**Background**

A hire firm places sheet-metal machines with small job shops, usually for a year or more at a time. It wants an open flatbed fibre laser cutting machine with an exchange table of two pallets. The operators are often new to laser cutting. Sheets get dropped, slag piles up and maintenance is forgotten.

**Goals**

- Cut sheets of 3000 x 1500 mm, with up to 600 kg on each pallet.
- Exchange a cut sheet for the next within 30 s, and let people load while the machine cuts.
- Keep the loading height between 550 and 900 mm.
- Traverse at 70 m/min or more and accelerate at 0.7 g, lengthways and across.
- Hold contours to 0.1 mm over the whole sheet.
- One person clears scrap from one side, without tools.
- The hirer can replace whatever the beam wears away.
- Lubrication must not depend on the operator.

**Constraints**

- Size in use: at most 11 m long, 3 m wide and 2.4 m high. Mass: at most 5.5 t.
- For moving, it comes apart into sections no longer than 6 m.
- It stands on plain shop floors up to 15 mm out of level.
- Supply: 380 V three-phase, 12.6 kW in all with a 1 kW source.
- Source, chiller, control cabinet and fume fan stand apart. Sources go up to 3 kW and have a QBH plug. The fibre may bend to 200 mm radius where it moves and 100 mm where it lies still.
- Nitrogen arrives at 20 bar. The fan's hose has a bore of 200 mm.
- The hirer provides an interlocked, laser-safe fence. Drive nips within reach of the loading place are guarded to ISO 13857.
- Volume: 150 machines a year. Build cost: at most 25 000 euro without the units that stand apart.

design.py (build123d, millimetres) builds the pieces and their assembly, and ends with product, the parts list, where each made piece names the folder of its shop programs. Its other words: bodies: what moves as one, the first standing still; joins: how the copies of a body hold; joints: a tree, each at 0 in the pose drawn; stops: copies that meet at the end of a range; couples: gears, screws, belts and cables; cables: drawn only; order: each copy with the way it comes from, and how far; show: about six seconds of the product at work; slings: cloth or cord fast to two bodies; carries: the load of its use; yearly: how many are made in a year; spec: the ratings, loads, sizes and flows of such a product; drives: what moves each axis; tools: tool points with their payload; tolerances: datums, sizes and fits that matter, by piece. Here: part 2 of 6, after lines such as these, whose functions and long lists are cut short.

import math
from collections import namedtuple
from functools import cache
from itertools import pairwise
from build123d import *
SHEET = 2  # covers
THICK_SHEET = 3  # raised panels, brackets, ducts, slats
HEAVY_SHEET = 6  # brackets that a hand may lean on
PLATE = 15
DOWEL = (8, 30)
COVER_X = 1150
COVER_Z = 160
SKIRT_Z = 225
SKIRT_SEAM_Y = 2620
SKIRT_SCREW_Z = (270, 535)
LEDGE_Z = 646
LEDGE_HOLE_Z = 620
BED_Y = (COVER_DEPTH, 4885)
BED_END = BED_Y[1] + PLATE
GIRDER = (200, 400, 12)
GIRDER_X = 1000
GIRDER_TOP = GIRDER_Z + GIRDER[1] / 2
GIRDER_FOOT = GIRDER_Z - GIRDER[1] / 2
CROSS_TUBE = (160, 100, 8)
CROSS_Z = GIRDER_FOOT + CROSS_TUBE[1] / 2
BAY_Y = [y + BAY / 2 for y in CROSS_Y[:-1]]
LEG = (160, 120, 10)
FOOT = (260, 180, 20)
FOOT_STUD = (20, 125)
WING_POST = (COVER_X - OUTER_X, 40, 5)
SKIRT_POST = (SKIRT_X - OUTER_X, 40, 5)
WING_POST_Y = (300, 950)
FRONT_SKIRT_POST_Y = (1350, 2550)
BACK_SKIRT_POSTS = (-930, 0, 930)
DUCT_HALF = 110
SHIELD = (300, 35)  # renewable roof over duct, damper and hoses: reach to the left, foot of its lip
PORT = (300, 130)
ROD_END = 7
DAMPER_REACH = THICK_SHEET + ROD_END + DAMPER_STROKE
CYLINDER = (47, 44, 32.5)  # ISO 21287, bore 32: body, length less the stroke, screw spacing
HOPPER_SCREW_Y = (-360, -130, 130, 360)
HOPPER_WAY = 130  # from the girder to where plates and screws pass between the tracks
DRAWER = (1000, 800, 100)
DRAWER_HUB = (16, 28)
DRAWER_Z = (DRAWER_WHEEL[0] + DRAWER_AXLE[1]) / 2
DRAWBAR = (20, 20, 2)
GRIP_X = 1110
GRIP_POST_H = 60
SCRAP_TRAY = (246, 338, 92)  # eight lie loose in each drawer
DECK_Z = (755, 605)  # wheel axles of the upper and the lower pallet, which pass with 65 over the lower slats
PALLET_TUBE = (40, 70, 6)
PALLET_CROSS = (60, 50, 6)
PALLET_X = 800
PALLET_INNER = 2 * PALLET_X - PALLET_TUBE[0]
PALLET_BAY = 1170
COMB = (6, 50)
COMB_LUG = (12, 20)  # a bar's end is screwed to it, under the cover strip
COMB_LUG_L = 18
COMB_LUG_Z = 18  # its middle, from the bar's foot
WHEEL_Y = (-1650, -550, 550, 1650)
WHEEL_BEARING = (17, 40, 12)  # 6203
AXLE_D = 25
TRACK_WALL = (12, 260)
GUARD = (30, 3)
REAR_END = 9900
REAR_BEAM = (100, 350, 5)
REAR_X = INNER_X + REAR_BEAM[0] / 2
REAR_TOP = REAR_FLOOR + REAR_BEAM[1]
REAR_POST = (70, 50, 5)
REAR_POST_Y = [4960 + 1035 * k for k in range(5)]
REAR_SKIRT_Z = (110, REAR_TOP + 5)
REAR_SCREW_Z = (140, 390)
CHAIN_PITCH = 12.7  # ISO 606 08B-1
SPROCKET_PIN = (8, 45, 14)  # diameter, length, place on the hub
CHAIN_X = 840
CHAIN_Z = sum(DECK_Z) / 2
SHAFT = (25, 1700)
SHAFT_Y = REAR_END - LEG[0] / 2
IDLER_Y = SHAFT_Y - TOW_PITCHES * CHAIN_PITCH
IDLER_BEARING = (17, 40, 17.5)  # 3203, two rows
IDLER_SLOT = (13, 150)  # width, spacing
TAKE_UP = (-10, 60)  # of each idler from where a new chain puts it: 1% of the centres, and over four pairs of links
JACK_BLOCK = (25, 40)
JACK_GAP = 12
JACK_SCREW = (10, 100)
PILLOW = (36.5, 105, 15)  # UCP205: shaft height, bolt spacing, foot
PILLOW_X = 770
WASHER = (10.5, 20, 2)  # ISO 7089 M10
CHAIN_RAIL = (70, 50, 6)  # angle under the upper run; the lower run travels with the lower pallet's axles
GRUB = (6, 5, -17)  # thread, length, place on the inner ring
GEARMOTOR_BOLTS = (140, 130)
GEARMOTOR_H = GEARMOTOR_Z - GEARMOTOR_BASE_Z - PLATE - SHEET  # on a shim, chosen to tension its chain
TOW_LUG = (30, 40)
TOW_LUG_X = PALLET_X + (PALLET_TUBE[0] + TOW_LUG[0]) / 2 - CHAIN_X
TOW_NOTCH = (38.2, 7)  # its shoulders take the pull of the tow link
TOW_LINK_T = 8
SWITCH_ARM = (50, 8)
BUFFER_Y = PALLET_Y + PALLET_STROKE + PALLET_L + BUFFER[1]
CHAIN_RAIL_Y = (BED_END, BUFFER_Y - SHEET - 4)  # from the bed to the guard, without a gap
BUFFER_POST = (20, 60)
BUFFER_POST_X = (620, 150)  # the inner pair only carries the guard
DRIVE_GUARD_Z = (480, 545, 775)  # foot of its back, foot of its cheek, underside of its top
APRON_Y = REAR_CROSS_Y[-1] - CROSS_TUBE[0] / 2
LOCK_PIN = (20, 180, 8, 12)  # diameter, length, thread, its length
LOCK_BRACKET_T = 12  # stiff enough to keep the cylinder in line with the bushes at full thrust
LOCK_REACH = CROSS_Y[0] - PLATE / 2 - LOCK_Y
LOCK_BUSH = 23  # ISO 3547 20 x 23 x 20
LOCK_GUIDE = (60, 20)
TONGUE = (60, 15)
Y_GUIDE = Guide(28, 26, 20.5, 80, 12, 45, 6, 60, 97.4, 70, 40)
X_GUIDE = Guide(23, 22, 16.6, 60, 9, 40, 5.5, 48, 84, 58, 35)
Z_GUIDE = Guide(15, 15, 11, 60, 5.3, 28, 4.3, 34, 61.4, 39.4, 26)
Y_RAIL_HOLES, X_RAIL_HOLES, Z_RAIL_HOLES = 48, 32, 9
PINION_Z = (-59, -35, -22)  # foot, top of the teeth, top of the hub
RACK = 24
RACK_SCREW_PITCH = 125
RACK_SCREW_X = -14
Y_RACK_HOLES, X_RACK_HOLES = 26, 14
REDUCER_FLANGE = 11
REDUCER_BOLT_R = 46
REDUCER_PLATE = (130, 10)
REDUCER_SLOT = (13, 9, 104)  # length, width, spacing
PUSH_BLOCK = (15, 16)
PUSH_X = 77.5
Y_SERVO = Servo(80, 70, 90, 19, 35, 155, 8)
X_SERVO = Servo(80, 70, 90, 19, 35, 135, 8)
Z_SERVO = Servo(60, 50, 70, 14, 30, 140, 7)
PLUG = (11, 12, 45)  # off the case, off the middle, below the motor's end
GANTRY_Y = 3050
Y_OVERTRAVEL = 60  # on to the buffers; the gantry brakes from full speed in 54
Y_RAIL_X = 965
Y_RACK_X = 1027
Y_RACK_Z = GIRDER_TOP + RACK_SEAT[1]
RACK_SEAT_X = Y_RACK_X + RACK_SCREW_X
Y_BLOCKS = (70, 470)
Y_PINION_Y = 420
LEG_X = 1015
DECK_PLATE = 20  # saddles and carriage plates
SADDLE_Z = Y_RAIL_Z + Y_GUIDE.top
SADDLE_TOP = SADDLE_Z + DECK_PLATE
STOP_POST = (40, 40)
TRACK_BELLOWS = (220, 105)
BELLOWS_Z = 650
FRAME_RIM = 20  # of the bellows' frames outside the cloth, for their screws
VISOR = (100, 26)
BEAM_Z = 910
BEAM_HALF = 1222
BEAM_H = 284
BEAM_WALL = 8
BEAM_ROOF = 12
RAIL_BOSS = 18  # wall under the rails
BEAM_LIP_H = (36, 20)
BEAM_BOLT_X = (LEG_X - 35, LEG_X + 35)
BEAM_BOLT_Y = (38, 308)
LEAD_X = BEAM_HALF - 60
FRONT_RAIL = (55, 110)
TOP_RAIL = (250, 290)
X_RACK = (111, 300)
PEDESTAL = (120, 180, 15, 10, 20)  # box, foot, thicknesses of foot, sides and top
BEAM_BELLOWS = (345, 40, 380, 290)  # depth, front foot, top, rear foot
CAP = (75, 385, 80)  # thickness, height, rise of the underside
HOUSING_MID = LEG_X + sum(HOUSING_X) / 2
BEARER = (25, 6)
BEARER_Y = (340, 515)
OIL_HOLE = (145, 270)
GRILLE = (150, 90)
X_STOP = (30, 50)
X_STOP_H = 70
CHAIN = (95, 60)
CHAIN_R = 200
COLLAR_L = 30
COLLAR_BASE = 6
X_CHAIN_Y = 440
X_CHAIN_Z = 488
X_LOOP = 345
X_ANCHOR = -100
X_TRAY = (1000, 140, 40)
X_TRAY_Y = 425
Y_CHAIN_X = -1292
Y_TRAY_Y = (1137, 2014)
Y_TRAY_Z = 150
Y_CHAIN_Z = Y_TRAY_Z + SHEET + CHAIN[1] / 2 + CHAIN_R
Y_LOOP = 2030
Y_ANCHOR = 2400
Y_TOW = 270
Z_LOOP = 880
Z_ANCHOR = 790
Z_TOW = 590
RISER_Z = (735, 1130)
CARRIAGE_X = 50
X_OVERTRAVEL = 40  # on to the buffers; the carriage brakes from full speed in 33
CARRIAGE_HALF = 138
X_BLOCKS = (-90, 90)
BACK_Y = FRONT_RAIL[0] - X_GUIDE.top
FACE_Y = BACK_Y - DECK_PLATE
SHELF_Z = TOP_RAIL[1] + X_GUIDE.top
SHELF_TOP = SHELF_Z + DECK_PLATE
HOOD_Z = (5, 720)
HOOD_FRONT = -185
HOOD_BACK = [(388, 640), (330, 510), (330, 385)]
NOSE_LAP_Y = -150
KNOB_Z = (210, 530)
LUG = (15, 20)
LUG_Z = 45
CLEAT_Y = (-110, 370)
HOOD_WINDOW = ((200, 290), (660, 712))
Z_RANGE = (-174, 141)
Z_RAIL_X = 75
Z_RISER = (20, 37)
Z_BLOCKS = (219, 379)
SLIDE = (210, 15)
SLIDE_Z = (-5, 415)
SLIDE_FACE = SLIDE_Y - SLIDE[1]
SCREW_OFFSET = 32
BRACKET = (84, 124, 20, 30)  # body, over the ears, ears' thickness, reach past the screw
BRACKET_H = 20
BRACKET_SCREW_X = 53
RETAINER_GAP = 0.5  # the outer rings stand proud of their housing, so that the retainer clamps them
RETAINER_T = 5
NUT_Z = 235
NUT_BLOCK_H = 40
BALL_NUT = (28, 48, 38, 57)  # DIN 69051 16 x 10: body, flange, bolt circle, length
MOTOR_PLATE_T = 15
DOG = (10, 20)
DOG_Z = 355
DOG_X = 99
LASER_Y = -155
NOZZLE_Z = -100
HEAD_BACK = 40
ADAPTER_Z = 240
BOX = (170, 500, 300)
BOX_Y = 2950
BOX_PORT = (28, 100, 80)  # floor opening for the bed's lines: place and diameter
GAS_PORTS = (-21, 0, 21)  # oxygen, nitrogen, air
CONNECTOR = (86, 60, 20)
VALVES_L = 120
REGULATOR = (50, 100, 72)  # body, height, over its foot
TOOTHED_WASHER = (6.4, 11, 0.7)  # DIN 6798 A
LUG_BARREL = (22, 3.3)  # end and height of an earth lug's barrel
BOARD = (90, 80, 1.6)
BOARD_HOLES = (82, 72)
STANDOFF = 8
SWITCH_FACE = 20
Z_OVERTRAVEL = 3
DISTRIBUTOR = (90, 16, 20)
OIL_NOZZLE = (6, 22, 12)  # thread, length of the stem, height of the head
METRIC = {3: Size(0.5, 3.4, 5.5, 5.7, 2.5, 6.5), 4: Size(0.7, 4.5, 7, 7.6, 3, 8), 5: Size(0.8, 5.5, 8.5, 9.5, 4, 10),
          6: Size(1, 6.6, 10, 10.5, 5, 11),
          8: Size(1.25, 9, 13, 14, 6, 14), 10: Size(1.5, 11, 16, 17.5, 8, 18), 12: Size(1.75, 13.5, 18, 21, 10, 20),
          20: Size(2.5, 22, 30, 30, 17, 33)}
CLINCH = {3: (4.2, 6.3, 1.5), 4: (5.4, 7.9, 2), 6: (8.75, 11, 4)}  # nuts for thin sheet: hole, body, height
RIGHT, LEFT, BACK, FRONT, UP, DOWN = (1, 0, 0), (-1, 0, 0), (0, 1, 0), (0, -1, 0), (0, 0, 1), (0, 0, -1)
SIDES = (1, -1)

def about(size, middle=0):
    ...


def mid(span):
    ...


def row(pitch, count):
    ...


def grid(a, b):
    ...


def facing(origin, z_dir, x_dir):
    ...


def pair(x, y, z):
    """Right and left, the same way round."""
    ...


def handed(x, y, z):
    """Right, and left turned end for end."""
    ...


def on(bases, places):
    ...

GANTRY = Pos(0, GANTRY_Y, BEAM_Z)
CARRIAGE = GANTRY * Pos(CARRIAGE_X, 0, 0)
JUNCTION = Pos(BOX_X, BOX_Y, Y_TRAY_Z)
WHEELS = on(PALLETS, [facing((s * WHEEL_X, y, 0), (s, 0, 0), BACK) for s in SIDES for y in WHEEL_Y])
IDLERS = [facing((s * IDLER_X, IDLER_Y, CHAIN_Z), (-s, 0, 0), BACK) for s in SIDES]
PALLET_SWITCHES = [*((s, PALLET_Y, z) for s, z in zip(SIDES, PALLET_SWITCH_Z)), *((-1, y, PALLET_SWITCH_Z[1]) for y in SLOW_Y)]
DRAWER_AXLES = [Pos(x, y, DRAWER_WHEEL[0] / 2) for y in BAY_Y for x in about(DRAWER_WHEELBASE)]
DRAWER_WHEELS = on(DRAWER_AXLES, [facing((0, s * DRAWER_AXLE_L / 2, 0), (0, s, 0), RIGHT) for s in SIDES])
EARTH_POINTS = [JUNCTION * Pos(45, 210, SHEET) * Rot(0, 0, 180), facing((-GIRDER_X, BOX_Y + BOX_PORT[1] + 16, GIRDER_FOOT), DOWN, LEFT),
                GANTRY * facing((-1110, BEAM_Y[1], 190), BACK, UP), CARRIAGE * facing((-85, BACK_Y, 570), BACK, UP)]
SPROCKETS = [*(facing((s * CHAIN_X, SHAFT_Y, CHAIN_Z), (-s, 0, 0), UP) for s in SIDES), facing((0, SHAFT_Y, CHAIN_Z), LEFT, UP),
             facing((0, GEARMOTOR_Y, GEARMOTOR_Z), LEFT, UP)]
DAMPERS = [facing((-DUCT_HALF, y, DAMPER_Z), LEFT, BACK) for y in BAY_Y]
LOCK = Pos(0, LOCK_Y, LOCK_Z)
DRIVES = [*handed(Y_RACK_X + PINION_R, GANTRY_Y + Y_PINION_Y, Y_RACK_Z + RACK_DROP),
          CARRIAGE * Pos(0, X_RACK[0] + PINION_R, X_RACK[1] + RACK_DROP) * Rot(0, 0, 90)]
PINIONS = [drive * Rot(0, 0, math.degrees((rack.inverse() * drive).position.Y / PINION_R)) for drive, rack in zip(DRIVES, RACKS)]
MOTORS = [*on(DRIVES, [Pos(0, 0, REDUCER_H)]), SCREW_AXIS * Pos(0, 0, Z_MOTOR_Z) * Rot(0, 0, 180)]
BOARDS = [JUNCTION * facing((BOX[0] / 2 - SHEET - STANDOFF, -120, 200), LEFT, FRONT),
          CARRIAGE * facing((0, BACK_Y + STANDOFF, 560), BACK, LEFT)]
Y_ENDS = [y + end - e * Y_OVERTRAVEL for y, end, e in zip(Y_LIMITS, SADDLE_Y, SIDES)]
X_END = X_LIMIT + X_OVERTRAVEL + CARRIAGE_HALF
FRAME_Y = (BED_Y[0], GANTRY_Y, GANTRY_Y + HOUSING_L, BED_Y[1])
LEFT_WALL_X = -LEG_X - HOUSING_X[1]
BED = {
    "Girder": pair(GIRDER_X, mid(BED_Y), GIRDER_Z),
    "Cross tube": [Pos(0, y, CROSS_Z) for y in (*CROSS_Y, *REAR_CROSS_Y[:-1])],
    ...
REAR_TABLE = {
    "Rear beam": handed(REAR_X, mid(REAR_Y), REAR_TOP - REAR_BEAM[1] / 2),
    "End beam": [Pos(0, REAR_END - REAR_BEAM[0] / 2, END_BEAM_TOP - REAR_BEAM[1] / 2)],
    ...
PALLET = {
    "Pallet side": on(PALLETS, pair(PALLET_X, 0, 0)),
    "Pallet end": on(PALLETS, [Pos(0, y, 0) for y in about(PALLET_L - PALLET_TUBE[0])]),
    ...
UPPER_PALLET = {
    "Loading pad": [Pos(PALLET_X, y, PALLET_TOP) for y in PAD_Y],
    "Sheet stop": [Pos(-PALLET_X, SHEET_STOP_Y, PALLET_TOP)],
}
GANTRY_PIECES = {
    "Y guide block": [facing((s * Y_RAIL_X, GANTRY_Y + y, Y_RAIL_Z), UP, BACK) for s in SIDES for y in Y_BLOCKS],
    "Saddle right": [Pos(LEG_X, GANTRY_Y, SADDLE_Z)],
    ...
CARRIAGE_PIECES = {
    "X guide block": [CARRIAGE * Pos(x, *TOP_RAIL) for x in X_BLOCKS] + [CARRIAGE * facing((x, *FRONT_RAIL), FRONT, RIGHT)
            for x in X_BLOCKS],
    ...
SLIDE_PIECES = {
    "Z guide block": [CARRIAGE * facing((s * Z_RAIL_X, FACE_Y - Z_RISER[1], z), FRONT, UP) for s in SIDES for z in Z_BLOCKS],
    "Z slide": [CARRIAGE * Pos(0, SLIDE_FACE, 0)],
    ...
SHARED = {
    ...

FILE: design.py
    "X servo rotor": MOTORS[2:3],
    "Y servo rotor": MOTORS[:2],
    "Reducer plate": DRIVES,
    "Push block": on(DRIVES, [Pos(PUSH_X, 0, PUSH_BLOCK[1] / 2 - REDUCER_PLATE[1])]),
    "Reducer": DRIVES,
    "Reducer input": DRIVES,
    "Reducer output": PINIONS,
    "Pinion": PINIONS,
    "Pinion washer": on(PINIONS, [Pos(0, 0, PINION_Z[0])]),
    "Pallet wheel": WHEELS,
    "Wheel bearing outer ring": WHEELS,
    "Bore circlip": on(WHEELS, [Pos(0, 0, WHEEL_BEARING[2])]),
    "Shaft circlip": on(WHEELS, [Pos(0, 0, WHEEL_BEARING[2])]) + on(IDLERS, [Pos(0, 0, IDLER_BEARING[2])]),
    "Idler sprocket": [facing((s * CHAIN_X, IDLER_Y, CHAIN_Z), (-s, 0, 0), UP) for s in SIDES],
    "Drive shaft": [Pos(0, SHAFT_Y, CHAIN_Z)],
    "Pillow block inner ring": REAR_TABLE["Pillow block"],
    "Grub screw": on(REAR_TABLE["Pillow block"], [Pos(GRUB[2], 0, SHAFT[0] / 2 + GRUB[1])]),
    "Washer": on(REAR_TABLE["Pillow block"], [Pos(0, y, PILLOW[2] - PILLOW[0]) for y in about(PILLOW[1])]),
    "Sprocket": SPROCKETS,
    "Spring pin": on(SPROCKETS, [facing((0, 0, SPROCKET_PIN[2]), RIGHT, UP)]),
    "Gearmotor output": REAR_TABLE["Gearmotor"],
    "Damper plate": DAMPERS,
    "Damper rod": on(DAMPERS, [Pos(0, 0, THICK_SHEET)]),
    "Lock rod": [LOCK * Pos(0, 0, ROD_END) * Rot(180, 0, 0)],
    "Lock pin": [LOCK * Pos(0, 0, ROD_END)],
    "Grommet": [*(BED[name][1] * facing((0, 0, LEDGE_HOLE_Z - LEDGE_Z), RIGHT, BACK) for name in ("Front ledge", "Ledge")),
                *on(GANTRY_PIECES["Leg rear wall"], [facing((OIL_HOLE[0], 0, OIL_HOLE[1]), BACK, RIGHT)])],
    "Drawer axle": DRAWER_AXLES,
    "Drawer wheel": DRAWER_WHEELS,
    "Drawer wheel hub": DRAWER_WHEELS,
    "Drawbar": [Pos(0, y, DRAWER_Z - DRAWBAR[1] / 2) for y in BAY_Y],
    "Grip post": [Pos(GRIP_X, y, DRAWER_Z) for y in BAY_Y],
    "Drawer grip": [Pos(GRIP_X, y, DRAWER_Z + GRIP_POST_H + DRAWBAR[1] / 2) for y in BAY_Y],
    "Scrap drawer": [Pos(0, y, DRAWER_Z) for y in BAY_Y],
    "Scrap tray": [Pos(x, y + v, DRAWER_Z + SHEET) for y in BAY_Y for x in row(SCRAP_TRAY[0] + 2, 4) for v in about(DRAWER[1] / 2 - SHEET)],
    "Track bellows frame": [p for y, e in zip(FRAME_Y, SIDES * 2) for p in handed(LEG_X, y + e * SHEET / 2, BELLOWS_Z)],
    "Beam bellows frame": on([GANTRY], pair(BEAM_HALF - SHEET / 2, 0, 0)),
    "Hood bellows frame": on([CARRIAGE], pair(CARRIAGE_HALF + 1.5 * SHEET, 0, 0)),
    "Toothed washer": EARTH_POINTS,
    "Earth lug": on(EARTH_POINTS, [Pos(0, 0, TOOTHED_WASHER[2])]),
    "Oil distributor": [*handed(HOUSING_MID - 30, GANTRY_Y + BEARER_Y[1], SADDLE_TOP + BEARER[1]),
                        CARRIAGE * Pos(0, 52, SHELF_TOP) * Rot(0, 0, 180), CARRIAGE * facing((0, SLIDE_FACE, 355), FRONT, LEFT)],
    "Oil nozzle": [*pair(Y_RACK_X, GANTRY_Y + Y_PINION_Y + 74, SADDLE_TOP), CARRIAGE * Pos(-85, X_RACK[0], SHELF_TOP)],
    "Chain end bracket": [facing((Y_CHAIN_X, Y_ANCHOR, Y_CHAIN_Z - CHAIN_R), BACK, RIGHT),
                          facing((Y_CHAIN_X, GANTRY_Y + Y_TOW, Y_CHAIN_Z + CHAIN_R), BACK, LEFT),
                          GANTRY * facing((X_ANCHOR, X_CHAIN_Y, X_CHAIN_Z - CHAIN_R), LEFT, BACK),
                          CARRIAGE * facing((COLLAR_L - CARRIAGE_HALF, X_CHAIN_Y, X_CHAIN_Z + CHAIN_R), LEFT, FRONT),
                          CARRIAGE * facing((0, LASER_Y + 2 * CHAIN_R, Z_ANCHOR), DOWN, LEFT),
                          CARRIAGE * facing((0, LASER_Y, Z_TOW), DOWN, LEFT)],
    "Buffer": [*on(BED["Stop post"], [facing((0, STOP_POST[1] / 2, SADDLE_Z + DECK_PLATE / 2 - GIRDER_TOP), BACK, RIGHT)]),
               *on(GANTRY_PIECES["X stop block"], [facing((-X_STOP[0] / 2, 0, SHELF_Z + DECK_PLATE / 2 - BEAM_H), LEFT, BACK)]),
               *(facing((s * (PILLOW_X - 10), BED_Y[0], z), BACK, RIGHT) for z in DECK_Z for s in SIDES),
               *(facing((s * BUFFER_POST_X[0], BUFFER_Y, z), FRONT, RIGHT) for z in DECK_Z for s in SIDES)],
    "Limit switch": [*(facing((-RACK_SEAT_X, y + e * (Y_OVERTRAVEL - SWITCH_FACE / 2), Y_RACK_Z), UP, BACK) for y, e in zip(Y_ENDS, SIDES)),
                     *(facing((s * PALLET_X, y, z), UP, BACK) for s, y, z in PALLET_SWITCHES[:2]),
                     *on([GANTRY], pair(X_END - X_OVERTRAVEL + SWITCH_FACE / 2, X_RACK[0] + RACK_SCREW_X, X_RACK[1])),
                     *(CARRIAGE * facing((DOG_X + 4, FACE_Y, DOG_Z + z - e * (DOG[1] / 2 - Z_OVERTRAVEL)), FRONT, UP)
                       for z, e in zip(Z_RANGE, SIDES)),
                     *(facing((s * PALLET_X, y, z), UP, BACK) for s, y, z in PALLET_SWITCHES[2:])],
    "Terminal board": BOARDS,
    "Standoff": on(BOARDS, [Pos(x, y, -STANDOFF) for x, y in grid(*BOARD_HOLES)]),
}
AT = {**BED, **REAR_TABLE, **PALLET, **UPPER_PALLET, **GANTRY_PIECES, **CARRIAGE_PIECES, **SLIDE_PIECES, **SHARED}


# ---------------------------------------------------------------- screwed joints
# One line gives the screws, their holes in the piece and their threads in the host. Spots lie on the piece's outer face, in its own coordinates.
# thick: the piece there; sink: counterbore; wall: the host is tapped right through, or up to 3 thick takes a clinch nut;
# only: the copies meant; under: a sheet in between; hole: if not the usual clearance.
# Earth screws have toothed washers; all others but the thumb screws are set with medium thread lock, which is not drawn

Fixing = namedtuple("Fixing", "screw piece host spots into thick sink wall only under hole", defaults=(0, 0, None, None, None))


def servo_spots(servo):
    return [(x, y, servo.ear) for x, y in grid(*[servo.circle / math.sqrt(2)] * 2)]


def rail_spots(guide, count):
    return [(x, 0, guide.height) for x in row(guide.pitch, count)]


def collar_spots(x, y, z, across):
    return [tuple(Vector(x, y, z) + Vector(across) * u) for u in about(64)]


HANDS = (("right", 1, 1), ("left", -1, 2))
DRIVE_HOSTS = ("Saddle right", "Saddle left", "Carriage shelf")
DRIVE_LINKS = ("gantry", "gantry", "carriage")
WING_SPOTS = [(y, z - COVER_Z) for y in WING_POST_Y for z in SKIRT_SCREW_Z]
TRACK_FRAME_SPOTS = [*(((TRACK_BELLOWS[0] + FRAME_RIM) / 2, z) for z in (35, 90)), (-85, TRACK_BELLOWS[1] + FRAME_RIM / 2)]
TRACK_FRAME_HOSTS = (("Front end plate", PLATE), ("Leg front wall", SHEET), ("Leg rear wall", SHEET), ("Rear end plate", PLATE))
HOOD_FRAME_SPOTS = [*((-FRAME_RIM / 2 - 1, z) for z in (100, 340)), (290, BEAM_BELLOWS[2] + FRAME_RIM / 2)]
BEAM_FRAME_SPOTS = [(38, 160), (38, 305), (312, 342)]
SWITCH_SPOTS = [(x, 0, 4) for x in about(34)]
END_SKIRT_SPOTS = about(700)
ADAPTER_T = SLIDE_FACE - LASER_Y - HEAD_BACK
MAST_Y = LASER_Y + CHAIN[1] / 2 - SLIDE_FACE

FIXINGS = [
    # bed
    Fixing("Cap screw M8x25", "Y rail", "Rail seat", rail_spots(Y_GUIDE, Y_RAIL_HOLES), DOWN, Y_GUIDE.height, Y_GUIDE.sink),
    Fixing("Cap screw M6x25", "Y rack", "Rack seat", [(RACK_SCREW_X, y, RACK) for y in row(RACK_SCREW_PITCH, Y_RACK_HOLES)], DOWN, RACK, 9),
    Fixing("Button screw M4x10", "Guard strip", "Track wall", [((GUARD[0] - TRACK_WALL[0]) / 2, y, GUARD[1] / 2) for y in row(900, 6)],
           DOWN, GUARD[1], hole=5.5),
    Fixing("Cap screw M4x12", "Limit switch", "Rack seat", SWITCH_SPOTS, DOWN, 4, only=(1, 2)),
    Fixing("Button screw M6x12", "Hopper plate", "Girder", [(-THICK_SHEET / 2, y, 15) for y in HOPPER_SCREW_Y], RIGHT, THICK_SHEET,
           wall=GIRDER[2], hole=8),
    Fixing("Cap screw M4x12", "Limit switch", "Switch arm", SWITCH_SPOTS, DOWN, 4, wall=SWITCH_ARM[1], only=(3, 4, 9, 10)),
    Fixing("Cap screw M12x25", "Idler slide", "Track wall", [(x - mid(TAKE_UP), 0, PLATE) for x in about(IDLER_SLOT[1])], DOWN, PLATE,
           wall=TRACK_WALL[0], hole=0),
    Fixing("Button screw M6x10", "Duct shield", "Duct", [(DUCT_HALF + THICK_SHEET, y, SHIELD[1] + 18) for y in about(800)], LEFT,
           THICK_SHEET, wall=THICK_SHEET, hole=8),
    Fixing("Cap screw M10x40", "Drawer wheel hub", "Drawer axle", [(0, 0, DRAWER_HUB[1])], DOWN, DRAWER_HUB[1], hole=10.2),
    Fixing("Button screw M6x12", "Damper bridge", "Damper cylinder",
           [(x, y, DAMPER_REACH - THICK_SHEET) for x, y in grid(CYLINDER[2], CYLINDER[2])], UP, THICK_SHEET),
    Fixing("Cap screw M8x12", "Damper plate", "Damper rod", [(0, 0, 0)], UP, THICK_SHEET),
    Fixing("Button screw M6x10", "Damper bridge", "Duct", [(x, 0, THICK_SHEET) for x in about(PORT[0] + 120)], DOWN, THICK_SHEET,
           wall=THICK_SHEET, hole=8),
    Fixing("Cap screw M6x25", "Lock bracket", "Lock cylinder", [(x, y, LOCK_BRACKET_T) for x, y in grid(CYLINDER[2], CYLINDER[2])], DOWN,
           LOCK_BRACKET_T),
    Fixing("Cap screw M8x25", "Lock bracket", "Front bulkhead", [(x, LOCK_REACH - LOCK_BRACKET_T, -55) for x in about(76)], BACK,
           LOCK_BRACKET_T, wall=PLATE, hole=10),
    Fixing("Button screw M5x8", "Front cover left", "Wing post", [(-COVER_X - SHEET, y, z) for y, z in WING_SPOTS], RIGHT, SHEET,
           wall=WING_POST[2], hole=7),
    Fixing("Black screw M5x10", "Black panel", "Wing post", [(COVER_X + SHEET + THICK_SHEET, y, z) for y, z in WING_SPOTS], LEFT,
           THICK_SHEET, wall=WING_POST[2], under="Front cover right", hole=7),
    *(Fixing("Button screw M5x8", f"Front skirt {hand}", "Skirt post",
             [(s * SHEET, y - SKIRT_SEAM_Y, z - SKIRT_Z) for y in FRONT_SKIRT_POST_Y for z in SKIRT_SCREW_Z], (-s, 0, 0), SHEET,
             wall=SKIRT_POST[2], hole=7) for hand, s, _ in HANDS),
    Fixing("Button screw M5x8", "Back skirt", "Skirt post", [(SHEET, y, z - SKIRT_Z) for y in BACK_SKIRT_POSTS for z in SKIRT_SCREW_Z],
           LEFT, SHEET, wall=SKIRT_POST[2], hole=7),
    *(Fixing(f"Button screw M4x{10 if wall == PLATE else 6}", "Track bellows frame", host,
             [(x, s * e * SHEET / 2, z) for x, z in TRACK_FRAME_SPOTS], (0, -s * e, 0), SHEET, wall=wall, only=(2 * k + n,), hole=5)
      for k, ((host, wall), e) in enumerate(zip(TRACK_FRAME_HOSTS, SIDES * 2)) for _, s, n in HANDS),
    Fixing("Button screw M4x10", "Outrigger", "Junction box",
           [(Y_CHAIN_X + GIRDER_X + x, 0, Y_TRAY_Z - GIRDER_FOOT - HEAVY_SHEET) for x in about(60)], UP, HEAVY_SHEET, wall=SHEET,
           only=(5, 6), hole=6),
    Fixing("Button screw M4x8", "Y chain tray", "Chain end bracket", collar_spots(0, Y_ANCHOR + COLLAR_L / 2 - Y_TRAY_Y[1], 0, RIGHT), UP,
           SHEET, wall=COLLAR_BASE, only=(2,)),
    Fixing("Button screw M4x6", "Box lid", "Junction box", [(30 - BOX[0] / 2, y, BOX[2] + SHEET) for y in row(200, 3)], DOWN, SHEET,
           wall=SHEET),
    Fixing("Button screw M4x8", "Machine connector", "Box inlet wall", [(x, 0, 4) for x in about(102)], DOWN, 4, wall=SHEET),
    *(Fixing(f"Button screw M6x{length}", "Earth lug", host, [(0, 0, 1)], DOWN, 1 + TOOTHED_WASHER[2], wall=wall, only=(n,))
      for n, (host, wall, length) in enumerate((("Junction box", SHEET, 10), ("Girder", GIRDER[2], 12), ("Beam", BEAM_WALL, 10),
                                                ("Carriage plate", 0, 12)), 1)),
    Fixing("Button screw M4x8", "Gas inlet", "Box outlet wall", [(x, 0, 4) for x in about(82)], DOWN, 4, wall=SHEET),
    Fixing("Button screw M4x8", "Fibre gland", "Box outlet wall", [(x, 0, 4) for x in about(64)], DOWN, 4, wall=SHEET),
    Fixing("Button screw M4x10", "Air valves", "Box inlet wall", [(x, 0, 5) for x in about(VALVES_L + 14)], DOWN, 5, wall=SHEET),
    Fixing("Cap screw M3x6", "Terminal board", "Standoff", [(x, y, BOARD[2]) for x, y in grid(*BOARD_HOLES)], DOWN, BOARD[2], hole=3.2),
    # rear table and pallets
    Fixing("Cap screw M12x30", "Rear flange", "Rear end plate", [(90, PLATE / 2, z) for z in row(135, 3)], FRONT, PLATE, wall=PLATE,
           only=(1,), hole=15),
    Fixing("Cap screw M12x30", "Rear flange", "Rear end plate", [(90, -PLATE / 2, z) for z in row(135, 3)], BACK, PLATE, wall=PLATE,
           only=(2,), hole=15),
    Fixing("Cap screw M10x30", "Pillow block", "Bearing stand", [(0, y, PILLOW[2] + WASHER[2] - PILLOW[0]) for y in about(PILLOW[1])],
           DOWN, PILLOW[2] + WASHER[2], wall=LEG[2], hole=0),
    Fixing("Cap screw M10x25", "Gearmotor", "Gearmotor base", [(x, y, 12 - GEARMOTOR_H) for x, y in grid(*GEARMOTOR_BOLTS)], DOWN, 12,
           wall=PLATE, under="Gearmotor shim"),
    *(Fixing("Button screw M5x8", skirt, "Rear beam", [(SHEET, y, z) for y in about(1100) for z in REAR_SCREW_Z], LEFT, SHEET,
             wall=REAR_BEAM[2], hole=7) for skirt in ("Rear skirt", "Outlet skirt")),
    Fixing("Button screw M5x8", "End skirt", "End beam", [(x, SHEET, REAR_SCREW_Z[0]) for x in END_SKIRT_SPOTS], FRONT, SHEET,
           wall=REAR_BEAM[2], hole=7),
    *(fixing for hand, s, n in HANDS for fixing in (
        Fixing("Button screw M5x10", f"Drive guard {hand}", "End beam",
               [(AT["End skirt"][n - 1].position.X + x, 2 * SHEET, REAR_SKIRT_Z[0] + REAR_SCREW_Z[1] - DRIVE_GUARD_Z[2])
                for x in END_SKIRT_SPOTS], FRONT, SHEET, wall=REAR_BEAM[2], under="End skirt", hole=7),
        Fixing("Button screw M5x10", f"Drive guard {hand}", "Buffer post",
               [(s * x, BUFFER_Y + BUFFER_POST[1] / 2 - REAR_END, SHEET) for x in BUFFER_POST_X], DOWN, SHEET, hole=7),
        Fixing("Button screw M5x10", f"Drive apron {hand}", "Buffer post", [(s * x, -SHEET, CHAIN_Z + 30) for x in BUFFER_POST_X], BACK,
               SHEET, hole=7),
        Fixing("Button screw M5x10", f"Drive apron {hand}", "Apron cross tube",
               [(s * x, APRON_Y - BUFFER_Y - SHEET, CROSS_Z) for x in BUFFER_POST_X], BACK, SHEET, wall=CROSS_TUBE[2], hole=7))),
    Fixing("Cap screw M6x40", "Tow lug", "Tow link", [(-TOW_LUG_X, y, TOW_LUG[1] / 2) for y in about(2 * CHAIN_PITCH)], DOWN,
           TOW_LUG[1] - TOW_NOTCH[1], wall=TOW_LINK_T),
    Fixing("Button screw M6x10", "Loading pad", "Pallet side", [(0, y, THICK_SHEET) for y in about(150)], DOWN, THICK_SHEET,
           wall=PALLET_TUBE[2]),
    Fixing("Button screw M6x12", "Sheet stop", "Pallet side", [(0, y, HEAVY_SHEET) for y in (32, 56)], DOWN, HEAVY_SHEET,
           wall=PALLET_TUBE[2]),
    Fixing("Button screw M6x10", "Calibration plate", "Front stop", [(x, 0, THICK_SHEET) for x in about(60)], DOWN, THICK_SHEET),
    Fixing("Cap screw M6x16", "Comb bar", "Comb lug", [(-COMB[0] / 2, y, COMB_LUG_Z) for y in about(PALLET_BAY - COMB_LUG_L)], RIGHT,
           COMB[0], wall=COMB_LUG[0], hole=7.5),
    # outside the sheet, where the beam spares their heads
    Fixing("Button screw M6x10", "Cover strip", "Pallet cross tube", [(x, 0, THICK_SHEET) for x in about(PALLET_INNER - 30)], DOWN,
           THICK_SHEET, wall=PALLET_CROSS[2], hole=8),
    # both rails are drilled alike, for either side
    *(Fixing("Button screw M6x12", "Chain rail", "Rear post",
             [(-CHAIN_RAIL[2], s * (y - mid(CHAIN_RAIL_Y)), -30) for y in REAR_POST_Y], RIGHT, CHAIN_RAIL[2], wall=REAR_POST[2],
             only=(n,), hole=8) for _, s, n in HANDS),
    # gantry
    *(fixing for hand, s, n in HANDS for fixing in (
        Fixing("Cap screw M8x20", f"Saddle {hand}", "Y guide block",
               [(s * (Y_RAIL_X - LEG_X) + u, y + v, DECK_PLATE) for y in Y_BLOCKS for u, v in grid(Y_GUIDE.holes, Y_GUIDE.holes)], DOWN,
               DECK_PLATE, 8.5),
        Fixing("Cap screw M8x30", "Pedestal", f"Saddle {hand}", [(x, y, PEDESTAL[2]) for x in about(150) for y in (-50, 35, 120)], DOWN,
               PEDESTAL[2], wall=DECK_PLATE, only=(n,)),
        Fixing("Cap screw M6x20", "Housing bearer", f"Saddle {hand}", [(x, 0, BEARER[1] / 2) for x in (-105, 45)], DOWN, BEARER[1],
               wall=DECK_PLATE, only=(n, n + 2), hole=7.5),
        Fixing("Cap screw M6x16", f"Beam end plate {hand}", "Beam",
               [(s * THICK_SHEET, y, z) for y, z in ((40, 18), (307, 10), (97, 286), (250, 279))], (-s, 0, 0), THICK_SHEET),
        Fixing("Button screw M4x8", "End cap", f"Beam end plate {hand}", [(22, y, CAP[1]) for y in about(260)], DOWN, SHEET,
               wall=THICK_SHEET, only=(n,)),
        Fixing("Button screw M4x6", "Vent grille", f"Leg outer wall {hand}", [(SHEET, y, 0) for y in about(GRILLE[0] - 16)], LEFT, SHEET,
               wall=SHEET, only=(n,)),
        Fixing("Button screw M4x8", f"Beam end plate {hand}", "Beam bellows frame", [(s * THICK_SHEET, y, z) for y, z in BEAM_FRAME_SPOTS],
               (-s, 0, 0), THICK_SHEET, wall=SHEET),
        Fixing("Button screw M4x6", "Hood bellows frame", f"Hood side {hand}", [(s * SHEET / 2, y, z) for y, z in HOOD_FRAME_SPOTS],
               (-s, 0, 0), SHEET, wall=SHEET, only=(n,)),
        Fixing("Button screw M4x10", f"Hood side {hand}", "Carriage plate",
               [(s * SHEET / 2, FACE_Y + DECK_PLATE / 2, z) for z in (420, 595)], (-s, 0, 0), SHEET, hole=5.5),
        Fixing("Button screw M4x10", f"Hood side {hand}", "Hood lug", [(s * SHEET / 2, FACE_Y - LUG[1] / 2, LUG_Z)], (-s, 0, 0), SHEET,
               wall=LUG[0], hole=5.5))),
    Fixing("Cap screw M10x55", "Beam", "Pedestal", [(s * x, BEAM_BOLT_Y[0], BEAM_LIP_H[0]) for s in SIDES for x in BEAM_BOLT_X], DOWN,
           BEAM_LIP_H[0], wall=PEDESTAL[4]),
    Fixing("Cap screw M10x40", "Beam", "Pedestal", [(s * x, BEAM_BOLT_Y[1], BEAM_LIP_H[1]) for s in SIDES for x in BEAM_BOLT_X], DOWN,
           BEAM_LIP_H[1], wall=PEDESTAL[4]),
    Fixing("Cap screw M6x25", "X rail", "Beam", rail_spots(X_GUIDE, X_RAIL_HOLES), DOWN, X_GUIDE.height, X_GUIDE.sink, wall=RAIL_BOSS),
    Fixing("Cap screw M6x25", "X rack", "Beam", [(RACK_SCREW_X, y, RACK) for y in row(RACK_SCREW_PITCH, X_RACK_HOLES)], DOWN, RACK, 9),
    Fixing("Cap screw M6x80", "X stop block", "Beam", [(0, y, X_STOP_H) for y in about(30)], DOWN, X_STOP_H, wall=BEAM_ROOF),
    Fixing("Cap screw M4x12", "Limit switch", "Beam", SWITCH_SPOTS, DOWN, 4, only=(5, 6)),
    Fixing("Cap screw M5x16", "Tray bracket", "Beam", [(x, HEAVY_SHEET, -45) for x in about(30)], FRONT, HEAVY_SHEET, wall=BEAM_WALL),
    Fixing("Button screw M4x8", "X chain tray", "Chain end bracket",
           collar_spots(X_CHAIN_Y - X_TRAY_Y, COLLAR_L / 2 - X_ANCHOR - (X_TRAY[0] + SHEET) / 2, 0, RIGHT), UP, SHEET, wall=COLLAR_BASE,
           only=(1,)),
    Fixing("Button screw M4x6", "Leg lid", "Leg rear wall", [(x, SHEET, -20) for x in about(260)], FRONT, SHEET, wall=SHEET),
    Fixing("Button screw M4x6", "Bellows visor", "Leg front wall", [(x, -SHEET, VISOR[1] - 9) for x in about(160)], BACK, SHEET, wall=SHEET),
    *(Fixing("Cap screw M4x20", "Oil distributor", host, [(x, 0, DISTRIBUTOR[2]) for x in about(DISTRIBUTOR[0] - 12)], DOWN,
             DISTRIBUTOR[2], 5, wall=wall, only=only)
      for host, wall, only in (("Housing bearer", BEARER[1], (1, 2)), ("Carriage shelf", 0, (3,)), ("Z slide", SLIDE[1], (4,)))),
    Fixing("Button screw M4x8", "Oil pump", "Leg rear wall", [(x, y, 4) for x, y in grid(130, 120)], DOWN, 4, wall=SHEET),
    Fixing("Button screw M4x10", "Y chain arm", "Leg outer wall left", [(-HEAVY_SHEET, y, z) for y in about(30) for z in (135, 170)],
           RIGHT, HEAVY_SHEET, wall=SHEET),
    Fixing("Cap screw M4x12", "Y chain arm", "Chain end bracket", collar_spots(Y_CHAIN_X - LEFT_WALL_X, 0, HEAVY_SHEET, RIGHT), DOWN,
           HEAVY_SHEET, wall=COLLAR_BASE),
    Fixing("Button screw M4x6", "Cable riser", "Leg outer wall left", [(-SHEET, y, z) for y in about(146) for z in (30, 150)], RIGHT,
           SHEET, wall=SHEET, hole=5.5),
    # rack drives
    *(fixing for n, host in enumerate(DRIVE_HOSTS, 1) for fixing in (
        Fixing("Cap screw M8x25", "Reducer plate", host, [(x, y, 0) for x, y in grid(REDUCER_SLOT[2], REDUCER_SLOT[2])], DOWN,
               REDUCER_PLATE[1], wall=DECK_PLATE, only=(n,), hole=0),
        Fixing("Cap screw M6x30", "Push block", host, [(0, y, PUSH_BLOCK[1] / 2) for y in about(36)], DOWN, PUSH_BLOCK[1], wall=DECK_PLATE,
               only=(n,)))),
    Fixing("Cap screw M6x20", "Reducer", "Reducer plate",
           [(*v, REDUCER_FLANGE) for u in about(2 * REDUCER_BOLT_R) for v in ((u, 0), (0, u))], DOWN, REDUCER_FLANGE,
           wall=REDUCER_PLATE[1]),
    Fixing("Cap screw M6x20", "Y servo motor", "Reducer", servo_spots(Y_SERVO), DOWN, Y_SERVO.ear),
    Fixing("Cap screw M6x20", "X servo motor", "Reducer", servo_spots(X_SERVO), DOWN, X_SERVO.ear),
    Fixing("Cap screw M6x16", "Pinion washer", "Reducer output", [(0, 0, -THICK_SHEET)], UP, THICK_SHEET),
    # carriage
    Fixing("Cap screw M6x20", "Carriage shelf", "X guide block",
           [(x + u, TOP_RAIL[0] + v, DECK_PLATE) for x in X_BLOCKS for u, v in grid(X_GUIDE.holes, X_GUIDE.holes)], DOWN, DECK_PLATE, 6.5),
    Fixing("Cap screw M6x20", "Carriage plate", "X guide block",
           [(x + u, FACE_Y, FRONT_RAIL[1] + v) for x in X_BLOCKS for u, v in grid(X_GUIDE.holes, X_GUIDE.holes)], BACK, DECK_PLATE, 6.5),
    Fixing("Cap screw M8x25", "Carriage plate", "Carriage shelf", [(x, FACE_Y, SHELF_Z + DECK_PLATE / 2) for x in row(70, 4)], BACK,
           DECK_PLATE, 9),
    Fixing("Cap screw M6x25", "Carriage plate", "Gusset",
           [(p.position.X - CARRIAGE_X, FACE_Y, SHELF_TOP + z) for p in AT["Gusset"] for z in (45, 130, 215)], BACK, DECK_PLATE, 6.5),
    Fixing("Cap screw M6x25", "Carriage shelf", "Gusset",
           [(p.position.X - CARRIAGE_X, BACK_Y + y, 0) for p in AT["Gusset"] for y in (45, 130)], UP, DECK_PLATE, 6.5),
    Fixing("Cap screw M5x30", "Z riser", "Carriage plate", [(x, 0, Z_RISER[1]) for x in (-210, -90, 90, 210)], DOWN, Z_RISER[1], 17),
    Fixing("Cap screw M4x16", "Z rail", "Z riser", rail_spots(Z_GUIDE, Z_RAIL_HOLES), DOWN, Z_GUIDE.height, Z_GUIDE.sink),
    *(Fixing("Cap screw M6x30", piece, "Carriage plate", [(x, SCREW_OFFSET - BRACKET[2], h / 2) for x in about(2 * BRACKET_SCREW_X)], BACK,
             BRACKET[2])
      for piece, h in (("Loose bearing housing", BRACKET_H), ("Fixed bearing housing", BRACKET_H), ("Z motor plate", MOTOR_PLATE_T))),
    Fixing("Cap screw M4x12", "Bearing retainer", "Fixed bearing housing", [(x, y, RETAINER_T) for x, y in grid(34, 34)], DOWN,
           RETAINER_T + RETAINER_GAP),
    Fixing("Cap screw M5x20", "Z servo motor", "Z motor plate", servo_spots(Z_SERVO), DOWN, Z_SERVO.ear, wall=MOTOR_PLATE_T),
    Fixing("Cap screw M4x12", "Limit switch", "Carriage plate", SWITCH_SPOTS, DOWN, 4, only=(7, 8)),
    Fixing("Cap screw M6x20", "Gas valves", "Carriage shelf", [(x, 27, 6) for x in about(80)], DOWN, 6, wall=DECK_PLATE),
    Fixing("Cap screw M4x12", "Oxygen regulator", "Carriage shelf", [(0, y, 4) for y in about(REGULATOR[2] - 11)], DOWN, 4),
    Fixing("Cap screw M5x30", "Hood lug", "Carriage plate", [(0, -LUG[1] / 2, z) for z in about(36)], BACK, LUG[1]),
    Fixing("Button screw M4x6", "Hood side right", "Hood cleat", [(SHEET / 2, mid(CLEAT_Y) + y, HOOD_Z[1] - 18) for y in row(210, 3)],
           LEFT, SHEET, wall=SHEET, hole=5.5),
    *(Fixing("Thumb screw M4x6", "Head cover", f"Hood side {hand}",
             [(s * (CARRIAGE_HALF + 2 * SHEET), mid((HOOD_FRONT, NOSE_LAP_Y)), z) for z in KNOB_Z], (-s, 0, 0), SHEET, wall=SHEET,
             hole=5.5) for hand, s, _ in HANDS),
    Fixing("Button screw M4x6", "X chain bracket", "Hood roof", [(x, SHEET, -68) for x in row(100, 3)], FRONT, SHEET, wall=SHEET),
    Fixing("Button screw M4x8", "X chain bracket", "Chain end bracket",
           collar_spots(COLLAR_L / 2 - CARRIAGE_HALF, X_CHAIN_Y - HOOD_BACK[0][0], 0, BACK), DOWN, SHEET, wall=COLLAR_BASE),
    Fixing("Button screw M4x8", "Z chain bracket", "Hood roof", [(x, y, THICK_SHEET) for x in about(64) for y in (25, 55)], DOWN,
           THICK_SHEET, wall=SHEET),
    Fixing("Button screw M4x8", "Z chain bracket", "Chain end bracket",
           collar_spots(0, THICK_SHEET, Z_ANCHOR - COLLAR_L / 2 - HOOD_Z[1], RIGHT), FRONT, THICK_SHEET, wall=COLLAR_BASE),
    # Z slide
    Fixing("Cap screw M5x20", "Ball nut", "Nut housing",
           [(*tuple(Vector(BALL_NUT[2] / 2, 0).rotate(Axis.Z, a))[:2], 10) for a in (45, 135, 225, 315)], DOWN, 10),
    Fixing("Cap screw M4x12", "Z slide", "Z guide block",
           [(s * Z_RAIL_X + u, 0, z + v) for s in SIDES for z in Z_BLOCKS for u, v in grid(Z_GUIDE.holes, Z_GUIDE.holes)], BACK, SLIDE[1],
           7.5),
    Fixing("Cap screw M6x20", "Z slide", "Nut housing", [(x, 0, NUT_Z + NUT_BLOCK_H / 2 + z) for x, z in grid(60, 20)], BACK, SLIDE[1],
           6.5),
    Fixing("Cap screw M4x16", "Z slide", "Switch dog", [(DOG_X, 0, z) for z in about(10, DOG_Z)], BACK, SLIDE[1], 7.5),
    Fixing("Cap screw M6x30", "Head adapter", "Z slide", [(x, 0, z) for x, z in grid(40, 156)], BACK, ADAPTER_T, 12, wall=SLIDE[1]),
    Fixing("Cap screw M6x20", "Cutting head", "Head adapter", [(x, HEAD_BACK - 8, ADAPTER_Z - NOZZLE_Z + z) for x, z in grid(92, 130)],
           BACK, 8),
    Fixing("Cap screw M4x12", "Height sensor amplifier", "Z slide", [(x, 0, 4) for x in about(76)], DOWN, 4, wall=SLIDE[1]),
    Fixing("Cap screw M6x16", "Z chain mast", "Z slide", [(x, -THICK_SHEET, -18) for x in about(64)], BACK, THICK_SHEET, wall=SLIDE[1]),
    Fixing("Button screw M4x8", "Z chain mast", "Chain end bracket",
           collar_spots(0, MAST_Y + THICK_SHEET, Z_TOW - COLLAR_L / 2 - SLIDE_Z[1], RIGHT), FRONT, THICK_SHEET, wall=COLLAR_BASE),
]
AT["Push screw"] = on(DRIVES, [facing((REDUCER_PLATE[0] / 2 + 25, 0, -REDUCER_PLATE[1] / 2 + 1), RIGHT, BACK)])

# Pieces with a stud of their own: piece, copies, host, where the thread begins on the piece's axis, thread, length, wall
STUDS = [("Levelling stud", None, "Foot plate", FOOT[2] - FOOT_STUD[1] - 1, FOOT_STUD[0], FOOT[2], FOOT[2]),
         ("Buffer", (1, 2, 3, 4), "Stop post", 0, 8, 14, 0), ("Buffer", (5, 6), "X stop block", 0, 8, 14, 0),
         ("Buffer", (7, 8, 9, 10), "Front end plate", 0, 8, 14, PLATE), ("Buffer", (11, 12, 13, 14), "Buffer post", 0, 8, 14, 0),
         ("Jack screw", None, "Jack block", JACK_BLOCK[0] + JACK_GAP - JACK_SCREW[1], JACK_SCREW[0], JACK_BLOCK[0], JACK_BLOCK[0]),
         *(("Oil nozzle", (n,), host, 0, OIL_NOZZLE[0], DECK_PLATE, DECK_PLATE) for n, host in enumerate(DRIVE_HOSTS, 1)),
         ("Z buffer", (1, 2), "Loose bearing housing", 0, 4, 8, 0), ("Z buffer", (3, 4), "Fixed bearing housing", 0, 4, 8, 0),
         ("Standoff", (1, 2, 3, 4), "Junction box", 0, 3, 6, SHEET), ("Standoff", (5, 6, 7, 8), "Carriage plate", 0, 3, 6, 0),
         ("Lock pin", None, "Lock rod", 0, *LOCK_PIN[2:], 0), ("Push screw", None, "Push block", -5, 6, PUSH_BLOCK[0], PUSH_BLOCK[0])]

# Dowels, reamed through both pieces once these are aligned: piece, its thickness, host, its thickness, place in the joint
DOWELS = [*(("Rear flange", PLATE, "Rear end plate", PLATE, facing((s * (REAR_X + 90), BED_END, z), BACK, RIGHT)) for s in SIDES
            for z in about(135, REAR_TOP - REAR_BEAM[1] / 2)),
          *(("Pedestal", PEDESTAL[2], f"Saddle {hand}", DECK_PLATE, AT["Pedestal"][n - 1] * Pos(x, y, 0)) for hand, _, n in HANDS
            for x, y in ((-75, -8), (75, 78))),
          *(("Beam", BEAM_LIP_H[0], "Pedestal", PEDESTAL[4], GANTRY * Pos(s * LEG_X, BEAM_BOLT_Y[0], 0)) for s in SIDES),
          *(("Z riser", Z_RISER[1], "Carriage plate", DECK_PLATE, joint) for joint in on(AT["Z riser"], pair(255, 0, 0)))]

# kind: "clear" or "ream" right through, "sink" a counterbore, "tap" a blind thread, "tap through"
Bore = namedtuple("Bore", "at along d depth kind")
HOLES = {
    "Leg": [Bore(Vector(0, 0, -LEG[1] / 2), Vector(UP), METRIC[FOOT_STUD[0]].clear, LEG[2], "clear")],
    "Lock guide": [Bore(Vector(0, 0, LOCK_GUIDE[1] / 2), Vector(DOWN), LOCK_BUSH, LOCK_GUIDE[1], "ream")],
    "Lock tongue": [Bore(Vector(0, 0, TONGUE[1] / 2), Vector(DOWN), LOCK_PIN[0], TONGUE[1], "ream")],
    # the axles slide in these until the welding jig has set their gauge
    "Pallet side": [Bore(Vector(PALLET_TUBE[0] / 2, y, 0), Vector(LEFT), AXLE_D, PALLET_TUBE[0], "clear") for y in WHEEL_Y],
    "Drive shaft": [Bore(Vector(p.position.X, 0, SHAFT[0] / 2), Vector(DOWN), SPROCKET_PIN[0], SHAFT[0], "clear")
                    for p in AT["Spring pin"][:3]],
    # in the roof's overhang, for the key and the switches' leads
    "Beam": [Bore(Vector(s * x, BEAM_BOLT_Y[1], BEAM_H), Vector(DOWN), 20, BEAM_ROOF, "clear") for s in SIDES
             for x in (*BEAM_BOLT_X, LEAD_X)],
    # for the oil lines of the front guide blocks
    "Carriage shelf": [Bore(Vector(0, BACK_Y + 10, DECK_PLATE), Vector(DOWN), 13.5, DECK_PLATE, "clear")],
    # vents for welding
    **{name: [Bore(Vector(0, 0, -size[1] / 2), Vector(UP), 6, size[2], "clear")]
       for name, size in (("Cross tube", CROSS_TUBE), ("Apron cross tube", CROSS_TUBE), ("End beam", REAR_BEAM),
                          ("Pallet end", PALLET_TUBE), ("Pallet cross tube", PALLET_CROSS))},
}
Screw = namedtuple("Screw", "copy holds host out travel")
SCREWS = []
NUTS = {}  # the clinch nuts of each copy
NOTED = set()


def numbers(name, only=None):
    return only or range(1, len(AT[name]) + 1)


def copies(name, *only):
    return [f"{name}-{n}" for n in numbers(name, only)]


@cache
def origins(name):
    return [tuple(place.position) for place in AT[name]]


def nearest(name, point, count=1):
    spot = tuple(point)
    return sorted(numbers(name), key=lambda n: math.dist(origins(name)[n - 1], spot))[:count]


def note_hole(name, mouth, d, depth, kind, number=None):
    """Enters a hole that goes down the z axis of mouth, once for all copies of the piece."""
    own = (AT[name][(number or nearest(name, mouth.position)[0]) - 1].inverse() * mouth).z_axis
    middle = (name, kind, *(round(v, 1) for v in own.position - own.direction * depth / 2 + Vector(1, 1, 1) / 1000))
    if middle not in NOTED:
        NOTED.add(middle)
        HOLES.setdefault(name, []).append(Bore(own.position, -own.direction, d, depth, kind))


def note_thread(name, mouth, d, engaged, wall):
    if wall and wall <= THICK_SHEET:
        nut = f"Clinch nut M{d}"
        note_hole(name, mouth, CLINCH[d][0], wall, "clear")
        AT.setdefault(nut, []).append(mouth * Pos(0, 0, -wall) * Rot(180, 0, 0))
        NUTS.setdefault(f"{name}-{nearest(name, mouth.position)[0]}", []).append(copies(nut)[-1])
    else:
        note_hole(name, mouth, d, wall or math.ceil(engaged + 2 * METRIC[d].pitch), "tap through" if wall else "tap")


def note_fastener(name, place, holds, host, joint, travel):
    AT.setdefault(name, []).append(place)
    SCREWS.append(Screw(copies(name)[-1], holds, f"{host}-{nearest(host, joint.position)[0]}",
                        tuple(round(v) for v in joint.z_axis.direction), travel))


def screw_size(name):
    return tuple(int(v) for v in name.rpartition("M")[2].split("x"))


def lay_out_screws():
    for fixing in FIXINGS:
        d, length = screw_size(fixing.screw)
        stack = fixing.thick + (SHEET if fixing.under else 0)
        clear = METRIC[d].clear if fixing.hole is None else fixing.hole
        for n in numbers(fixing.piece, fixing.only):
            for spot in fixing.spots:
                mouth = AT[fixing.piece][n - 1] * Plane(spot, z_dir=-Vector(fixing.into)).location
                joint = mouth * Pos(0, 0, -stack)
                if clear:
                    note_hole(fixing.piece, mouth, clear, fixing.thick, "clear", n)
                if fixing.sink:
                    note_hole(fixing.piece, mouth, METRIC[d].sink, fixing.sink, "sink", n)
                if fixing.under:
                    note_hole(fixing.under, mouth * Pos(0, 0, -fixing.thick), clear, SHEET, "clear")
                note_thread(fixing.host, joint, d, length - stack + fixing.sink, fixing.wall)
                note_fastener(fixing.screw, mouth * Pos(0, 0, -fixing.sink), f"{fixing.piece}-{n}", fixing.host, joint,
                              HOPPER_WAY if fixing.piece == "Hopper plate" else length + 20)
    for piece, thick, host, wall, joint in DOWELS:
        note_hole(piece, joint * Pos(0, 0, thick), DOWEL[0], thick, "ream")
        note_hole(host, joint, DOWEL[0], wall, "ream")
        note_fastener("Dowel", joint * Pos(0, 0, -DOWEL[1] / 2), f"{piece}-{nearest(piece, joint.position)[0]}", host, joint, 350)
    for piece, only, host, start, d, length, wall in STUDS:
        for n in numbers(piece, only):
            note_thread(host, AT[piece][n - 1] * Pos(0, 0, start), d, length, wall)


lay_out_screws()


# ---------------------------------------------------------------- cables and hoses
# Supply, all from the cabinet through the machine connector:
#   380 V three-phase, 25 A: mains switch, then the contactor of the safety relay
#     earth to a bare spot each on junction box, bed, beam and carriage; trays, riser and hood are bonded by their bare screw seats
#   220 V servo drives: right Y and left Y 6 A (18 peak), X 4.8 A (14), Z 2.8 A (8.4); each has a 4 x 1.5 power cable and an encoder cable
#   380 V inverter, 3.7 A: pallet gearmotor and its brake, 7 x 1.5 cable
#   24 V, 10 A: Z brake (a pair in its power cable, from the Z drive's brake output);
#     focus motor and height sensor (head cable, from the height controller);
#     oxygen regulator (its own cable, from the controller's 0 to 10 V output, with the pressure fed back)
#     eight limit switches, the gas pressure switch, seven valve coils and the oil pump
#     (leads to the inputs and drivers of the two terminal boards, two trunks to the controller)
#     the oil pump's lead also brings back its level switch; while the tank is low, the controller starts no new sheet
#     two slow-down switches and the lock's reed switches (leads to the connector, for the inverter's creep and enable inputs)
#     both boards are alike, so the one on the carriage has spare plugs
#   The site's safety fence encloses bed and loading table; no axis or pallet moves and the laser stays off unless it is shut.
#   The pallets move only with Z raised and the lock drawn; the laser fires only with a pallet home, the lock out and gas pressure.
#   Each rail has its breaker in the cabinet. The console's stop button is in series with the three on the machine.
#   Their two channels open the safety relay: laser and valves drop out at once, the drives brake, and after 0.3 s
#   the contactor opens and both brakes fall in.
# Only cables enter the junction box. Oxygen, nitrogen and air have an inlet each under it, where the fibre and its water pass the split gland.
# The water cools the fibre's plug and then the head. The oil reaches all twelve guide blocks, the three racks and the ball nut.

Wiring = namedtuple("Wiring", "d finish bend")
FIBRE, WATER, GAS = Wiring(7, "yellow plastic", 100), Wiring(6, "blue plastic", 22), Wiring(8, "black plastic", 28)
POWER, ENCODER, SIGNAL = Wiring(8, "orange rubber", 28), Wiring(6, "green rubber", 22), Wiring(7, "grey rubber", 25)
LEAD, AIR, OIL, FEEDER = Wiring(4, "black rubber", 14), Wiring(6, "stainless steel", 21), Wiring(4, "white plastic", 14), Wiring(12,
        "black rubber", 42)
EARTH = Wiring(5, "green and yellow plastic", 18)
LANE = 14
TURN_R = 95  # of the bundle's middle, from the X chain into the hood
LINK_ZERO = {"bed": Vector(), "gantry": GANTRY.position, "carriage": CARRIAGE.position, "head": CARRIAGE.position}
CONNECTOR_Y = BOX_Y + BOX[1] / 2 + SHEET - CONNECTOR[2]
FLOOR_PORT = JUNCTION.position + Vector(BOX_PORT[:2])
UNDER_BOX_Z, UNDER_BED_Z = 100, 185
RISING_Y = REAR_END - REAR_BEAM[0] - 25  # where cables come up into the guard of the pallet drive
CABLES = []


def cable(kind, *runs):
    """Each run is a link and the corners of the way on it, from that link's zero; a fourth number is a corner's own radius."""
    through = []
    for body, *corners in runs:
        path = [LINK_ZERO[body] + Vector(tuple(corner)[:3]) for corner in corners]
        radii = [(*corner, kind.bend)[3] for corner in corners]
        ways = [(b - a).normalized() for a, b in pairwise(path)]
        marks = [(path[0], ways[0])]
        for corner, radius, (u, v) in zip(path[1:], radii[1:], pairwise(ways)):
            back = radius * math.tan(math.radians(u.get_angle(v)) / 2)
            marks += [(corner - u * back, u), (corner + v * back, v)] if back > 2 else [(corner, (u + v).normalized())]
        through += [[body, [round(v, 2) for v in point], [round(v, 4) for v in way]] for point, way in [*marks, (path[-1], ways[-1])]]
    CABLES.append({"d": kind.d, "finish": kind.finish, "through": through})


def crossings(place, reach=60):
    """Diameter and spot of each cable that passes through a wall within reach of place."""
    wall = Plane(place)
    for line in CABLES:
        for a, b in pairwise(wall.to_local_coords(Vector(point)) for body, point, _ in line["through"] if body == "bed"):
            if a.Z * b.Z < 0 and (spot := a + (b - a) * a.Z / (a.Z - b.Z)).length < reach:
                yield line["d"], (spot.X, spot.Y)


def spot_on(name, n, body, *point):
    """A point of a copy, from the zero of its link."""
    return (AT[name][n - 1] * Pos(*point)).position - LINK_ZERO[body]


def earth_lug(n, body):
    return spot_on("Earth lug", n, body, LUG_BARREL[0], 0, LUG_BARREL[1])


def lane(column, layer):
    """Place of a line in the chains: across their width, and outward in their bends."""
    return LANE * (column - 2.5), LANE * (layer - 1) - 1


def from_socket(a, b):
    return [(Y_CHAIN_X + a, CONNECTOR_Y, Y_CHAIN_Z - CHAIN_R - b)]


def from_wall(start, a, b):
    return [start, start - Vector(0, 45, 0), (Y_CHAIN_X + a, Y_ANCHOR + 100, Y_CHAIN_Z - CHAIN_R - b)]


def from_gland(a, b):
    return from_wall(AT["Fibre gland"][0].position + Vector(a - LANE / 2, 0, 0), a, b)


def gas_port(k):
    return AT["Gas inlet"][0].position + Vector(GAS_PORTS[k], -CONNECTOR[2], 0)


def board_plug(k, spot, reach, body="bed"):
    """The last two corners of a lead that ends on a board."""
    return [(BOARDS[k] * Pos(*spot, z)).position - LINK_ZERO[body] for z in (reach, BOARD[2])]


def motor_plug(k, side, body):
    servo = (Y_SERVO, Y_SERVO, X_SERVO, Z_SERVO)[k]
    return (MOTORS[k] * Pos(servo.flange / 2 + PLUG[0], side * PLUG[1], servo.length - PLUG[2])).position - LINK_ZERO[body]


def in_tray(x, a, b):
    return x, X_CHAIN_Y + a, X_CHAIN_Z - CHAIN_R - b


def to_gantry(start, a, b, *onward):
    """Through the Y chain and up the riser, where the bundle turns a quarter."""
    x, low, high = Y_CHAIN_X + a, Y_CHAIN_Z - CHAIN_R - b, Y_CHAIN_Z + CHAIN_R + b - BEAM_Z
    return [("bed", *start, (x, Y_LOOP, low)),
            ("gantry", (x, Y_LOOP - GANTRY_Y, high), (x, X_CHAIN_Y - b, high), (x, X_CHAIN_Y - b, RISER_Z[0] + 30 - BEAM_Z),
             (Y_CHAIN_X + b, X_CHAIN_Y + a, RISER_Z[1] - 50 - BEAM_Z), in_tray(Y_CHAIN_X + b, a, b), *onward)]


def in_hood(x, a, b):
    return x, mid(HOOD_WINDOW[0]) - a, X_CHAIN_Z + CHAIN_R + b


def into_hood(a, b, *onward):
    """Out of the X chain and round into the hood's window."""
    radius = TURN_R + a
    x, y, z = in_hood(-CARRIAGE_HALF - SHEET - radius, a, b)
    return "carriage", (X_LOOP - CARRIAGE_X, X_CHAIN_Y + a, z), (x, X_CHAIN_Y + a, z, radius), (x, y, z, radius), *onward


def to_carriage(start, a, b, *onward):
    return [*to_gantry(start, a, b, in_tray(X_LOOP, a, b)), into_hood(a, b, *onward)]


def over_z_chain(x, out, port):
    """The top of the fixed leg, and the run down the moving leg to a port on the head."""
    below = Z_TOW - COLLAR_L
    return (x, LASER_Y + 2 * CHAIN_R + out, Z_LOOP), ("head", (x, LASER_Y - out, Z_LOOP), (x, LASER_Y - out, below),
            (*port[:2], max(below - 50, port[2] + 15)), port)
